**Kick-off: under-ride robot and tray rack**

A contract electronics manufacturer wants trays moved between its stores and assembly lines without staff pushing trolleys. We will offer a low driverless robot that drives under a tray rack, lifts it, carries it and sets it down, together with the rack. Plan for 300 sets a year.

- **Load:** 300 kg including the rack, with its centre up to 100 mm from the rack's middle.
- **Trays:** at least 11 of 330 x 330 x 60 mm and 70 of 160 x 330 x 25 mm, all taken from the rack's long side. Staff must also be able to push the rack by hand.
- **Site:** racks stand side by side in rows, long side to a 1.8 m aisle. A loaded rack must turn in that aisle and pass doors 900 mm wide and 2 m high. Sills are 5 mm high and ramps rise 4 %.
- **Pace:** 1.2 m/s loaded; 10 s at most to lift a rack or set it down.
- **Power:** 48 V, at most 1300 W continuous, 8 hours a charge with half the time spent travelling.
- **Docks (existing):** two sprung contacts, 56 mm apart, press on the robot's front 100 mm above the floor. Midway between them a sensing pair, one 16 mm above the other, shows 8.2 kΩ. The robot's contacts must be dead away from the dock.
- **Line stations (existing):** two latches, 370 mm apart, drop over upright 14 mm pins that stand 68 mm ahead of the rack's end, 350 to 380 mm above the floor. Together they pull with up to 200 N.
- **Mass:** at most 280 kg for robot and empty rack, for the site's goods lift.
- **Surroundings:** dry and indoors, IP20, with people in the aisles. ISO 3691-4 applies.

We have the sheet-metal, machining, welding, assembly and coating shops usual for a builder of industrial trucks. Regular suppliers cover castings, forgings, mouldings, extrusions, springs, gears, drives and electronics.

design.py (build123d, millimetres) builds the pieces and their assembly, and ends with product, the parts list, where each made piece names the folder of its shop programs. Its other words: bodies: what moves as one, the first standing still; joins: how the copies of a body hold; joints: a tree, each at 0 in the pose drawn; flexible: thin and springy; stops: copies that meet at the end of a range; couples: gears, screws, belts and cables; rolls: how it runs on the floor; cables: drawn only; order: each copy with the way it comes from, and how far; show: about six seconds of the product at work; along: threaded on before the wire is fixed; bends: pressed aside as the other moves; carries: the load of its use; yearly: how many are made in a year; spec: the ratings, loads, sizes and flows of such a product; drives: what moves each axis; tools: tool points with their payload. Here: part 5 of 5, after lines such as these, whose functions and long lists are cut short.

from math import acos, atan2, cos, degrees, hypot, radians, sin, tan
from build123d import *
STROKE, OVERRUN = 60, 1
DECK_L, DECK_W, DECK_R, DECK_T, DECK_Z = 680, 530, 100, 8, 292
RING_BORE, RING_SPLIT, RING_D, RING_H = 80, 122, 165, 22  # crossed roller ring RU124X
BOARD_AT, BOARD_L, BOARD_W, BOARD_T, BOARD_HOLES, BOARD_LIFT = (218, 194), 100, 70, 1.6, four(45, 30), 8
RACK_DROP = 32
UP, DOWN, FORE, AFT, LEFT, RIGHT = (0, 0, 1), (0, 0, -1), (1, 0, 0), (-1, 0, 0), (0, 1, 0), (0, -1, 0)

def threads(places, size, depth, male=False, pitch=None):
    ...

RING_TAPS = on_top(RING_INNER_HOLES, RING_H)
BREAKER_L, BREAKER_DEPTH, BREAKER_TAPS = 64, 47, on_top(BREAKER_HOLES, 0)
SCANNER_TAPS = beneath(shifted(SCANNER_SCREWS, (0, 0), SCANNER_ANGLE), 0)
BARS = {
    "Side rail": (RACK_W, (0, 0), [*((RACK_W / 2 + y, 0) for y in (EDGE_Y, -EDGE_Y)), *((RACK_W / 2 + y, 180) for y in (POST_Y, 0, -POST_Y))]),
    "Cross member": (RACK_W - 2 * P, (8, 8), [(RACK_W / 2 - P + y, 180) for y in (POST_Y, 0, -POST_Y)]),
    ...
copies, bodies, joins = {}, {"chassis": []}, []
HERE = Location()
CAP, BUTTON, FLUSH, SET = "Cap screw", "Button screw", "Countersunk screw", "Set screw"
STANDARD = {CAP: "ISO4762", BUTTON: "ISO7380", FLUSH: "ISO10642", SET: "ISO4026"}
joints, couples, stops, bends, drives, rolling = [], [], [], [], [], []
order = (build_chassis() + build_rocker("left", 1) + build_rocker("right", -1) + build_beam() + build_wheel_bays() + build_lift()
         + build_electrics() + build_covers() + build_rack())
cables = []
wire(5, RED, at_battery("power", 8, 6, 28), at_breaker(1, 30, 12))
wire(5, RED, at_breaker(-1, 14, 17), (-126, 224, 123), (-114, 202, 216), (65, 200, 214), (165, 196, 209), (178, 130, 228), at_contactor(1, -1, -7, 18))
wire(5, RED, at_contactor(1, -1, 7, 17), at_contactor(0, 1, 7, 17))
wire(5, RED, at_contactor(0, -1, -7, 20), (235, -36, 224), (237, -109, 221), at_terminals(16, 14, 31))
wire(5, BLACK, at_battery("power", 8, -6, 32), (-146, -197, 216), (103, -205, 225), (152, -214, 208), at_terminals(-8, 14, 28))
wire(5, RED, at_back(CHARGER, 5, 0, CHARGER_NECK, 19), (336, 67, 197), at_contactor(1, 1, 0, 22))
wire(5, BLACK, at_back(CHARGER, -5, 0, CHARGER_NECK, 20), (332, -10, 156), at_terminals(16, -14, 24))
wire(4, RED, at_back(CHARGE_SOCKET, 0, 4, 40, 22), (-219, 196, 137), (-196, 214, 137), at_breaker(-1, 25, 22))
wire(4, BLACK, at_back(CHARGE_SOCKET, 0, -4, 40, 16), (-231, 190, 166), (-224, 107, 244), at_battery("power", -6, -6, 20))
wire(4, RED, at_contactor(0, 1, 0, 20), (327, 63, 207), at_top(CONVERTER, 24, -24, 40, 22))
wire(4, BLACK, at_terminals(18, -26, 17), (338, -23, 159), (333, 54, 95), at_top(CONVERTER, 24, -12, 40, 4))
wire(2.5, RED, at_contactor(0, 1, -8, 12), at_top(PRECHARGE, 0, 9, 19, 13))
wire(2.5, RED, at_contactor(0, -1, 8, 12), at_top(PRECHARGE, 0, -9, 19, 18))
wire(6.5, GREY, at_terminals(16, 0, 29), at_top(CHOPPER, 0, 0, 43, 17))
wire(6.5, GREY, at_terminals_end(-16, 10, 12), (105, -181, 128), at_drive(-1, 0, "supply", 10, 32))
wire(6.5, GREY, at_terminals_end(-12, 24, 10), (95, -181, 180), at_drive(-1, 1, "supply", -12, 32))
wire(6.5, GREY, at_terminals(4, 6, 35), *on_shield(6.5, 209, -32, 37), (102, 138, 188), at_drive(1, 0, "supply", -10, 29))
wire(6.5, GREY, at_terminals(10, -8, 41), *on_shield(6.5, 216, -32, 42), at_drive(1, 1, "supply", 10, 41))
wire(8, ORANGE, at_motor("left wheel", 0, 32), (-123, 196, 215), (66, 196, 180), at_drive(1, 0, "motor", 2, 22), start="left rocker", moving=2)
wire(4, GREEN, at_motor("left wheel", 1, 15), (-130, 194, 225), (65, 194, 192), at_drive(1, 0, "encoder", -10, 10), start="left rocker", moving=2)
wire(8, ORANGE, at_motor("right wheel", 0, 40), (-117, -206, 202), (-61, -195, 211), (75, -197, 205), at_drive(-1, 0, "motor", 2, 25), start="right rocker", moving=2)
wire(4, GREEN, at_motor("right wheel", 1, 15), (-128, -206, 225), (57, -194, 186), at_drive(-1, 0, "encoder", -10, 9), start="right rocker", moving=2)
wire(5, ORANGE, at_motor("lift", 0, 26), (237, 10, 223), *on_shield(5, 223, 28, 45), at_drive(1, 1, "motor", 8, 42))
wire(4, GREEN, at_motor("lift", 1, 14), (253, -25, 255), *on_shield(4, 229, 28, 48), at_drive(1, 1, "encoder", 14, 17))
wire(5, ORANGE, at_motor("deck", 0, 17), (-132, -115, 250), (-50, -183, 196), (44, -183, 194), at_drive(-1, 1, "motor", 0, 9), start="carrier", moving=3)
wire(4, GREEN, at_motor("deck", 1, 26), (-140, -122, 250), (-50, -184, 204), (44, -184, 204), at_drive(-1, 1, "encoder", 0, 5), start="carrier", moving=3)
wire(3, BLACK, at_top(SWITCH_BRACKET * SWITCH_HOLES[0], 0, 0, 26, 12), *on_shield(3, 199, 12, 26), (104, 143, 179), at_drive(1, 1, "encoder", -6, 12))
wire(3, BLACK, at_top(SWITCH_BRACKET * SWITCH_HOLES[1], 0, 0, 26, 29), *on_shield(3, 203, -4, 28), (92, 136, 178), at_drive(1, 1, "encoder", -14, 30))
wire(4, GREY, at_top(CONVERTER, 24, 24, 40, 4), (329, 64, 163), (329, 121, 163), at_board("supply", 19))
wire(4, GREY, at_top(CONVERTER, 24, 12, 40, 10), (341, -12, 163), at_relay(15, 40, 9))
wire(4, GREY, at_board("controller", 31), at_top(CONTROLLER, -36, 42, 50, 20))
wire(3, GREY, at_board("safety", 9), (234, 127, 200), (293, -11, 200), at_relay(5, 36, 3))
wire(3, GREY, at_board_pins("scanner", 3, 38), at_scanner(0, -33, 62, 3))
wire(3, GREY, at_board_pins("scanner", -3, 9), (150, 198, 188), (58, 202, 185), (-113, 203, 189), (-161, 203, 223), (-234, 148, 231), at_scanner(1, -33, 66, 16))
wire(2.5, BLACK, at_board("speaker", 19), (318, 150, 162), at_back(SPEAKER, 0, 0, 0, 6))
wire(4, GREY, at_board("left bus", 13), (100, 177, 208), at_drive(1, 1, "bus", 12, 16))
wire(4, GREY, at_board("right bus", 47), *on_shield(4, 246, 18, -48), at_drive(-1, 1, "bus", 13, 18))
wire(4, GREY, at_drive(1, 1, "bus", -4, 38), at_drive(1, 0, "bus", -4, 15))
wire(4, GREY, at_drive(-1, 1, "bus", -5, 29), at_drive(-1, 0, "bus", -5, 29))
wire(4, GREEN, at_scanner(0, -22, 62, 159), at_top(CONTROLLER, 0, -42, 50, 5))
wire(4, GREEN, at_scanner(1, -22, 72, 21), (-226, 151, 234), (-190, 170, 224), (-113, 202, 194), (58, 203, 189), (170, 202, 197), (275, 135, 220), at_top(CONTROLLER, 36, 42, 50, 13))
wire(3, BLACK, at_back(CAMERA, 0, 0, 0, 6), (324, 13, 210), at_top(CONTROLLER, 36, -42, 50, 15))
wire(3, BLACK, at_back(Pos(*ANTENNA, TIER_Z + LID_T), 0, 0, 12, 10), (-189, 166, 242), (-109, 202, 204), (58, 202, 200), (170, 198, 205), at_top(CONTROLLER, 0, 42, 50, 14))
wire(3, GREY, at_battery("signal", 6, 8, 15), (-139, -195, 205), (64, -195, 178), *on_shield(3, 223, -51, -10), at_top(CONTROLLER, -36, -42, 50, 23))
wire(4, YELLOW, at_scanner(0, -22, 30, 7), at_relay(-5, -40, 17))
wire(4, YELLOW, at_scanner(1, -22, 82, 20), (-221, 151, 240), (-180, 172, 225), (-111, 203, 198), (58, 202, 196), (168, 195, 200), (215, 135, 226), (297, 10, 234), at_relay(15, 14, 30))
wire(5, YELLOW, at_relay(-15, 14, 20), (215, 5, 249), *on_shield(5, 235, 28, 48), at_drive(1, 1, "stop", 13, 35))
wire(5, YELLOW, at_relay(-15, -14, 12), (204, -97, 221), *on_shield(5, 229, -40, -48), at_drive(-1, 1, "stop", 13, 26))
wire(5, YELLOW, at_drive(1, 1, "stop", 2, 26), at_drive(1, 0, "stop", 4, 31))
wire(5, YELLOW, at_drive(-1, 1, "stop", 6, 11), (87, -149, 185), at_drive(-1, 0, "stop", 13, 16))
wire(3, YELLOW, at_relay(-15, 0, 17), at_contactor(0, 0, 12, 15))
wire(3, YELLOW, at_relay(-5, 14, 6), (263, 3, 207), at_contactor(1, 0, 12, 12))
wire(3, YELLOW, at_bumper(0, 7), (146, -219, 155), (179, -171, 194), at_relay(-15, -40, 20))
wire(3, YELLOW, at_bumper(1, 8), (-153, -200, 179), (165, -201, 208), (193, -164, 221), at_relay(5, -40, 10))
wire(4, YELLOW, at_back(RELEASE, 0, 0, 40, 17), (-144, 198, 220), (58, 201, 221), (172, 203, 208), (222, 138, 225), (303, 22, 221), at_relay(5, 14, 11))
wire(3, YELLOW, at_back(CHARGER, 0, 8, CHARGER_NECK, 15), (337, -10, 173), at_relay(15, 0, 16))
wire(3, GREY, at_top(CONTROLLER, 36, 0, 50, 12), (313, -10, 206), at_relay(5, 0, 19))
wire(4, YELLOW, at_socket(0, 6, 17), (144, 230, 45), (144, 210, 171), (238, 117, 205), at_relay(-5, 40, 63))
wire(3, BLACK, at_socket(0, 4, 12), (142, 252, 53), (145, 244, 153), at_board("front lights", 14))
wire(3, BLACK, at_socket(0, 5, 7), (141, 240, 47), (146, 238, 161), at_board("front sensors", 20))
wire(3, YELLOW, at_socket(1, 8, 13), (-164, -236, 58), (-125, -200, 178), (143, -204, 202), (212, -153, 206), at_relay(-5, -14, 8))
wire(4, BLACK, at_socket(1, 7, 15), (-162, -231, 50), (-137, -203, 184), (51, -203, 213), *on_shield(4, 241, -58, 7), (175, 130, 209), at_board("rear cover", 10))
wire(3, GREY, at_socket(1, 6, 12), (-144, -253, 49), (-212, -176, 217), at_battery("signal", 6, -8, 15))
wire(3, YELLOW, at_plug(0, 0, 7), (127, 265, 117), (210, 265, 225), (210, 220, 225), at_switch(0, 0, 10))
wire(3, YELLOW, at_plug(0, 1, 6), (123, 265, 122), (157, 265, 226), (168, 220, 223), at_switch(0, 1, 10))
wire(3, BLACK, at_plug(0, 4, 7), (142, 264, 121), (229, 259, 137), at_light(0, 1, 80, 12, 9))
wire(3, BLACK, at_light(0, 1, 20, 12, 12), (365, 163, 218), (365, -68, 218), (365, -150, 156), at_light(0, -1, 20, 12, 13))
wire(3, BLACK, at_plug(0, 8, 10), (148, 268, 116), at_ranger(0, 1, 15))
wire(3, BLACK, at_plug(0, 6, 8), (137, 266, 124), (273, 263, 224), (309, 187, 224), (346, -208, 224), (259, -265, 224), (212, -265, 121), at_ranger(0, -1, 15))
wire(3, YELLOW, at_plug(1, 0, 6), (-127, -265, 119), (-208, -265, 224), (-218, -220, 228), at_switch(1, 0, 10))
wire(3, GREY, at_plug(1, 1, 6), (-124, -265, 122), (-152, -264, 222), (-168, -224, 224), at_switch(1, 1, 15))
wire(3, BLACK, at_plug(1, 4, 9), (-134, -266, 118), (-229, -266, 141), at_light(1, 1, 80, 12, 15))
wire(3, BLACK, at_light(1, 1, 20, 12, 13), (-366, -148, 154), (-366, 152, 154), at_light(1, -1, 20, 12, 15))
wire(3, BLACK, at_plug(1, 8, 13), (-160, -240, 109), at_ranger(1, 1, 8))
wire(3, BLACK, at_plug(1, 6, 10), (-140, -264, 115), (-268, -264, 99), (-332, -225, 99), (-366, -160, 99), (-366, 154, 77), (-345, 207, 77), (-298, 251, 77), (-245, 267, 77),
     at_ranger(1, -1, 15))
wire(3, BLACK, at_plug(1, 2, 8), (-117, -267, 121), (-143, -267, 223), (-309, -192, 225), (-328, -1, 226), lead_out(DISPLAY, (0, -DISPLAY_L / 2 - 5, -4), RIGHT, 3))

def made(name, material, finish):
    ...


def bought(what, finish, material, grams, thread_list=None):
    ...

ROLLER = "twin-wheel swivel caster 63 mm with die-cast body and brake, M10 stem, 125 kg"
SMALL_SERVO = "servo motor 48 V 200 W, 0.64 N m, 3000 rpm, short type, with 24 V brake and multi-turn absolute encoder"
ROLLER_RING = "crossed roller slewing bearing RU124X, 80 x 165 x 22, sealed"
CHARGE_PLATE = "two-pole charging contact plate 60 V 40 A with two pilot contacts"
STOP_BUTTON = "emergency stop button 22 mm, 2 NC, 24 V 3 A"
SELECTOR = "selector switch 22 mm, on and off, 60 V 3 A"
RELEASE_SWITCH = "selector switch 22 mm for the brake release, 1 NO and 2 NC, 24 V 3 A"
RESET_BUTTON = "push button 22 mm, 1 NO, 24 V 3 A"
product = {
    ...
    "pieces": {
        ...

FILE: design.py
        "Top bearing inner": {"bought": "BEARING 6001"},
        "Stub axle": made("Stub axle", "free-cutting steel 11SMnPb30", "blackened steel"),
        "Central gear": made("Central gear", "steel C45", "blackened steel"),
        "Gear bearing outer": {"bought": "BEARING 6202"},
        "Gear bearing inner": {"bought": "BEARING 6202"},
        "Idler gear": made("Idler gear", "steel C45", "blackened steel"),
        "Gear guard": made("Gear guard", "steel DC01", "zinc steel"),
        "Top plate": made("Top plate", "aluminium 6061-T6", "aluminium"),
        "Head": made("Head", "aluminium 6061-T6", "aluminium"),
        "Deck motor": bought(SMALL_SERVO, "black paint", "aluminium", 900),
        "Deck rotor": bought(SMALL_SERVO, "steel", "steel", 300),
        "Deck pinion": made("Deck pinion", "steel C45", "blackened steel"),
        "Roller ring outer": bought(ROLLER_RING, "steel", "steel", 1500),
        "Roller ring inner": bought(ROLLER_RING, "steel", "steel", 1150, threads(RING_TAPS, 5, RING_H)),
        "Ring adapter": made("Ring adapter", "steel C45", "blackened steel"),
        "Deck gear": made("Deck gear", "steel C45", "blackened steel"),
        "Tray": made("Tray", "mild steel S235", "zinc steel"),
        "Controller": bought("fanless navigation controller 24 V 18 W with IMU, Wi-Fi, CAN, RS485, USB, two Ethernet ports and digital inputs and outputs", "dark grey paint", "aluminium", 950),
        "Contactor": bought("DC contactor 48 V 80 A with mirror contact, 24 V coil with diode", "black plastic", "PBT", 230),
        "Precharge resistor": bought("aluminium-housed precharge resistor 100 ohm, pulsed, for 48 V", "gold", "aluminium", 20),
        "Chopper": bought("brake chopper 62 V 25 A with built-in resistor, 1000 J a stop", "black paint", "aluminium", 190),
        "DIN rail": bought("DIN rail 35 x 7.5 x 74", "zinc steel", "steel", 25),
        "Terminal block": bought("two-pole distribution terminal block 80 A, with a 15 A fuse for each way and rail clip", "grey plastic", "PA6", 130),
        "Breaker": bought("DC circuit breaker 60 V 40 A with toggle, for a panel", "black plastic", "PBT", 110, threads(BREAKER_TAPS, 3, 6)),
        "Converter": bought("potted DC-DC converter 48 V to 24 V 120 W with fuse", "aluminium", "aluminium", 330),
        "Safety relay": bought("configurable two-channel safety relay 24 V, PL d, for two OSSD pairs, stop buttons, three 8k2 loops and speed, with delayed outputs, feedback inputs and rail clip", "yellow plastic", "PA6", 290),
        "Scanner plate": made("Scanner plate", "mild steel S235", "zinc steel"),
        "Scanner stand": made("Scanner stand", "mild steel S235", "zinc steel"),
        "Spacer": bought("hexagon spacer M3 x 8, male and female", "brass", "brass", 2, threads([HERE], 3, 5, True) + threads([Pos(0, 0, BOARD_LIFT)], 3, 6)),
        "Interface board": made("Interface board", "FR4", "green"),
        "Camera": bought("depth camera, USB, 5 V 3 W", "black plastic", "aluminium", 90),
        "Speaker": bought("boxed speaker 8 ohm 2 W", "black plastic", "ABS", 30),
        "Charging contact": bought(CHARGE_PLATE, "copper", "copper", 25),
        "Pilot contact": bought(CHARGE_PLATE, "copper", "copper", 3),
        "Charging block": bought(CHARGE_PLATE, "black plastic", "PA6", 110),
        "Service panel": made("Service panel", "mild steel S235", "zinc steel"),
        "Brake release switch": bought(RELEASE_SWITCH, "chrome", "PA6", 28, threads([HERE], 22, 12, True, 1)),
        "Brake release knob": bought(RELEASE_SWITCH, "black plastic", "PA6", 6),
        "Charge socket": bought("keyed two-pole panel socket 22 mm, 60 V 20 A, finger-safe, with fuse", "black plastic", "PA6", 30, threads([HERE], 22, 12, True, 1)),
        "Runner": made("Runner", "acetal (POM)", "white plastic"),
        "Battery": bought("LiFePO4 battery pack 48 V 36 Ah, 50 A, with BMS protection, thermistor, RS485, handle and grip", "#24508c paint", "steel", 18000),
        "Guard": made("Guard", "steel DC01", "black paint"),
        "Top frame": made("Top frame", "aluminium 6061-T6", "aluminium"),
        "Cable tray": made("Cable tray", "steel DC01", "zinc steel"),
        "Cable shield": made("Cable shield", "steel DC01", "zinc steel"),
        "Front skirt": made("Front skirt", "steel DC01", "white paint"),
        "Switch panel": made("Switch panel", "steel DC01", "white paint"),
        "Front ledge": made("Front ledge", "steel DC01", "white paint"),
        "Front collar": made("Front collar", "steel DC01", "white paint"),
        "Collar strip": made("Collar strip", "steel DC01", "white paint"),
        "Light": bought("flexible LED light bar 24 V 2 W, blue, with lead", "#a8f0ff plastic", "PC", 30),
        "Lens": made("Lens", "acrylic", "#a8f0ff plastic"),
        "Range sensor": bought("snap-in infrared range sensor 5 V 20 mA, with lead", "black plastic", "ABS", 8),
        "Stop switch": bought(STOP_BUTTON, "light grey plastic", "PA6", 28, threads([HERE], 22, 12, True, 1)),
        "Stop mushroom": bought(STOP_BUTTON, "#e02a2a plastic", "PA6", 6),
        "Switch nut": bought("panel nut M22 x 1", "black plastic", "PA6", 2, threads([HERE], 22, 4, False, 1)),
        "Reset switch": bought(RESET_BUTTON, "chrome", "PA6", 28, threads([HERE], 22, 12, True, 1)),
        "Reset button": bought(RESET_BUTTON, "#2060c0 plastic", "PA6", 6),
        "Vent plate": made("Vent plate", "stainless steel 304", "stainless steel"),
        "Cover pad": bought("self-adhesive foam washer 4.5 x 11 x 3", "black rubber", "foam", 0.1),
        "Cover plug": bought("keyed 20-pole plug 60 V 5 A with latch", "black plastic", "PA6", 15),
        "Scanner": bought("safety laser scanner 270 degrees, PL d, 3 m protective field, switched fields, two OSSD outputs, Ethernet, 24 V 6 W", "black plastic", "aluminium", 800, threads(SCANNER_TAPS, 4, 8)),
        "Bumper": bought("self-adhesive safety edge 27 x 21, 8k2, with end caps and lead", "#1b1c22 rubber", "rubber EPDM", 460),
        "Rear skirt": made("Rear skirt", "steel DC01", "white paint"),
        "Rear ledge": made("Rear ledge", "steel DC01", "white paint"),
        "Rear collar": made("Rear collar", "steel DC01", "white paint"),

        "Selector switch": bought(SELECTOR, "chrome", "PA6", 28, threads([HERE], 22, 12, True, 1)),
        "Selector knob": bought(SELECTOR, "black plastic", "PA6", 6),
        "Display plate": made("Display plate", "stainless steel 304", "stainless steel"),
        "Display": bought("charge display 24 V 10 mA, with lead", "black plastic", "ABS", 12),
        "Hatch": bought("push-in rubber cover with pull tab, for an opening 80 x 74", "white rubber", "rubber EPDM", 20),
        "Side cover": made("Side cover", "steel DC01", "white paint"),
        "Front lid": made("Front lid", "steel DC01", "#303034 paint"),
        "Rear lid": made("Rear lid", "steel DC01", "#303034 paint"),
        "Antenna": bought("Wi-Fi puck antenna, M12 stud, with lead", "dark grey plastic", "ABS", 15, threads([HERE], 12, 12, True, 1)),
        "Antenna nut": bought("panel nut M12 x 1", "nickel", "brass", 4, threads([HERE], 12, 4, False, 1)),
        "Deck": made("Deck", "mild steel S235", "black paint"),
        "Side rail": made("Side rail", "aluminium 6063-T6", "aluminium"),
        "Hammer nut": bought("hammer nut M6 for slot 8", "zinc steel", "steel", 4, threads([HERE], 6, 5)),
        "Corner bracket": bought("die-cast corner bracket for profile 40", "aluminium", "aluminium", 40),
        "Cross member": made("Cross member", "aluminium 6063-T6", "aluminium"),
        "Short inner rail": made("Short inner rail", "aluminium 6063-T6", "aluminium"),
        "Long inner rail": made("Long inner rail", "aluminium 6063-T6", "aluminium"),
        "Outer rail": made("Outer rail", "aluminium 6063-T6", "aluminium"),
        "Leg brace": made("Leg brace", "aluminium 6063-T6", "#e8d520 paint"),
        "Rack leg": made("Rack leg", "aluminium 6063-T6", "#e8d520 paint"),
        "Roller stem": bought(ROLLER, "zinc steel", "steel", 35, threads([Pos(0, 0, 18)], 10, 18, True)),
        "Roller hood": bought(ROLLER, "black paint", "aluminium", 150),
        "Roller wheels": bought(ROLLER, "#18181c plastic", "PA6", 100),
        "Roller cap": bought(ROLLER, "light grey plastic", "PA6", 3),
        "Tie": made("Tie", "aluminium 6063-T6", "aluminium"),
        "Corner post": made("Corner post", "aluminium 6063-T6", "aluminium"),
        "Plain post": made("Plain post", "aluminium 6063-T6", "aluminium"),
        "Wide strip": made("Wide strip", "aluminium 5052-H32", "aluminium"),
        "Wide shelf": made("Wide shelf", "aluminium 5052-H32", "#1c1c20 paint"),
        "Drilled post": made("Drilled post", "aluminium 6063-T6", "aluminium"),
        "Narrow strip": made("Narrow strip", "aluminium 5052-H32", "aluminium"),
        "Narrow shelf": made("Narrow shelf", "aluminium 5052-H32", "#1c1c20 paint"),
        "Short post": made("Short post", "aluminium 6063-T6", "aluminium"),
        "Raised rail": made("Raised rail", "aluminium 6063-T6", "aluminium"),
        "Top rail": made("Top rail", "aluminium 6063-T6", "aluminium"),
        "Gusset": made("Gusset", "stainless steel 304", "stainless steel"),
        "Mirrored gusset": made("Mirrored gusset", "stainless steel 304", "stainless steel"),
        "Horn": made("Horn", "stainless steel 304", "stainless steel"),
        "Horn pin": made("Horn pin", "acetal (POM)", "black plastic"),
        "Bearer": made("Bearer", "aluminium 6061-T6", "black paint"),
        "Bearer sole": made("Bearer sole", "rubber", "black rubber"),
        "End cap": bought("end cap for profile 40", "light grey plastic", "PA6", 6),
        **{name + " strip": bought(f"cover strip for slot 8, cut to {BARS[name][0]:g}", finish, "PVC", round(BARS[name][0] * 0.02))
           for name, finish in (("Rack leg", "#e8d520 plastic"), *((bar_, "#d2d2d8 plastic") for bar_ in ("Outer rail", "Corner post", "Drilled post", "Short post", "Raised rail")))},
        **{name: {"bought": f"{STANDARD[kind]} {name.split()[-1]}"} for name in copies for kind in STANDARD if name.startswith(kind)},
        **{f"{CAP} {size}": {"bought": f"{STANDARD[CAP]} {size}", "finish": "zinc steel"} for size in ("M6x12", "M6x16")},
    },
    "bodies": bodies,
    "joins": joins,
    "joints": joints,
    "stops": stops,
    "bends": bends,
    "couples": couples,
    "drives": drives,
    "tools": [{"on": "Deck-1", "at": [0, 0, DECK_Z + DECK_T + STROKE], "payload_kg": 300}],
    "rolls": {"along": FORE, "wheels": rolling},
    "cables": cables,
    "order": order,
    "show": [
        {"move": {"roll": 500}, "seconds": 1.5},
        {"move": {"deck": 90}, "seconds": 1.5},
        {"move": {"lift": -RACK_DROP}, "seconds": 0.6},
        {"move": {"lift": -STROKE, "rack": STROKE - RACK_DROP}, "seconds": 0.6},
        {"light": True, "seconds": 0.4},
        {"move": {"lift": -RACK_DROP, "rack": 0}, "seconds": 0.6},
        {"move": {"lift": 0}, "seconds": 0.6},
        {"move": {"deck": 0, "roll": 0}, "seconds": 1.5},
    ],
    "carries": [{"on": ["Deck-1"], "newtons": 3000}],
    "spec": {"grams": 240000, "volts": 48, "watts": 1300, "ip": 20, "run_hours": 8},
}
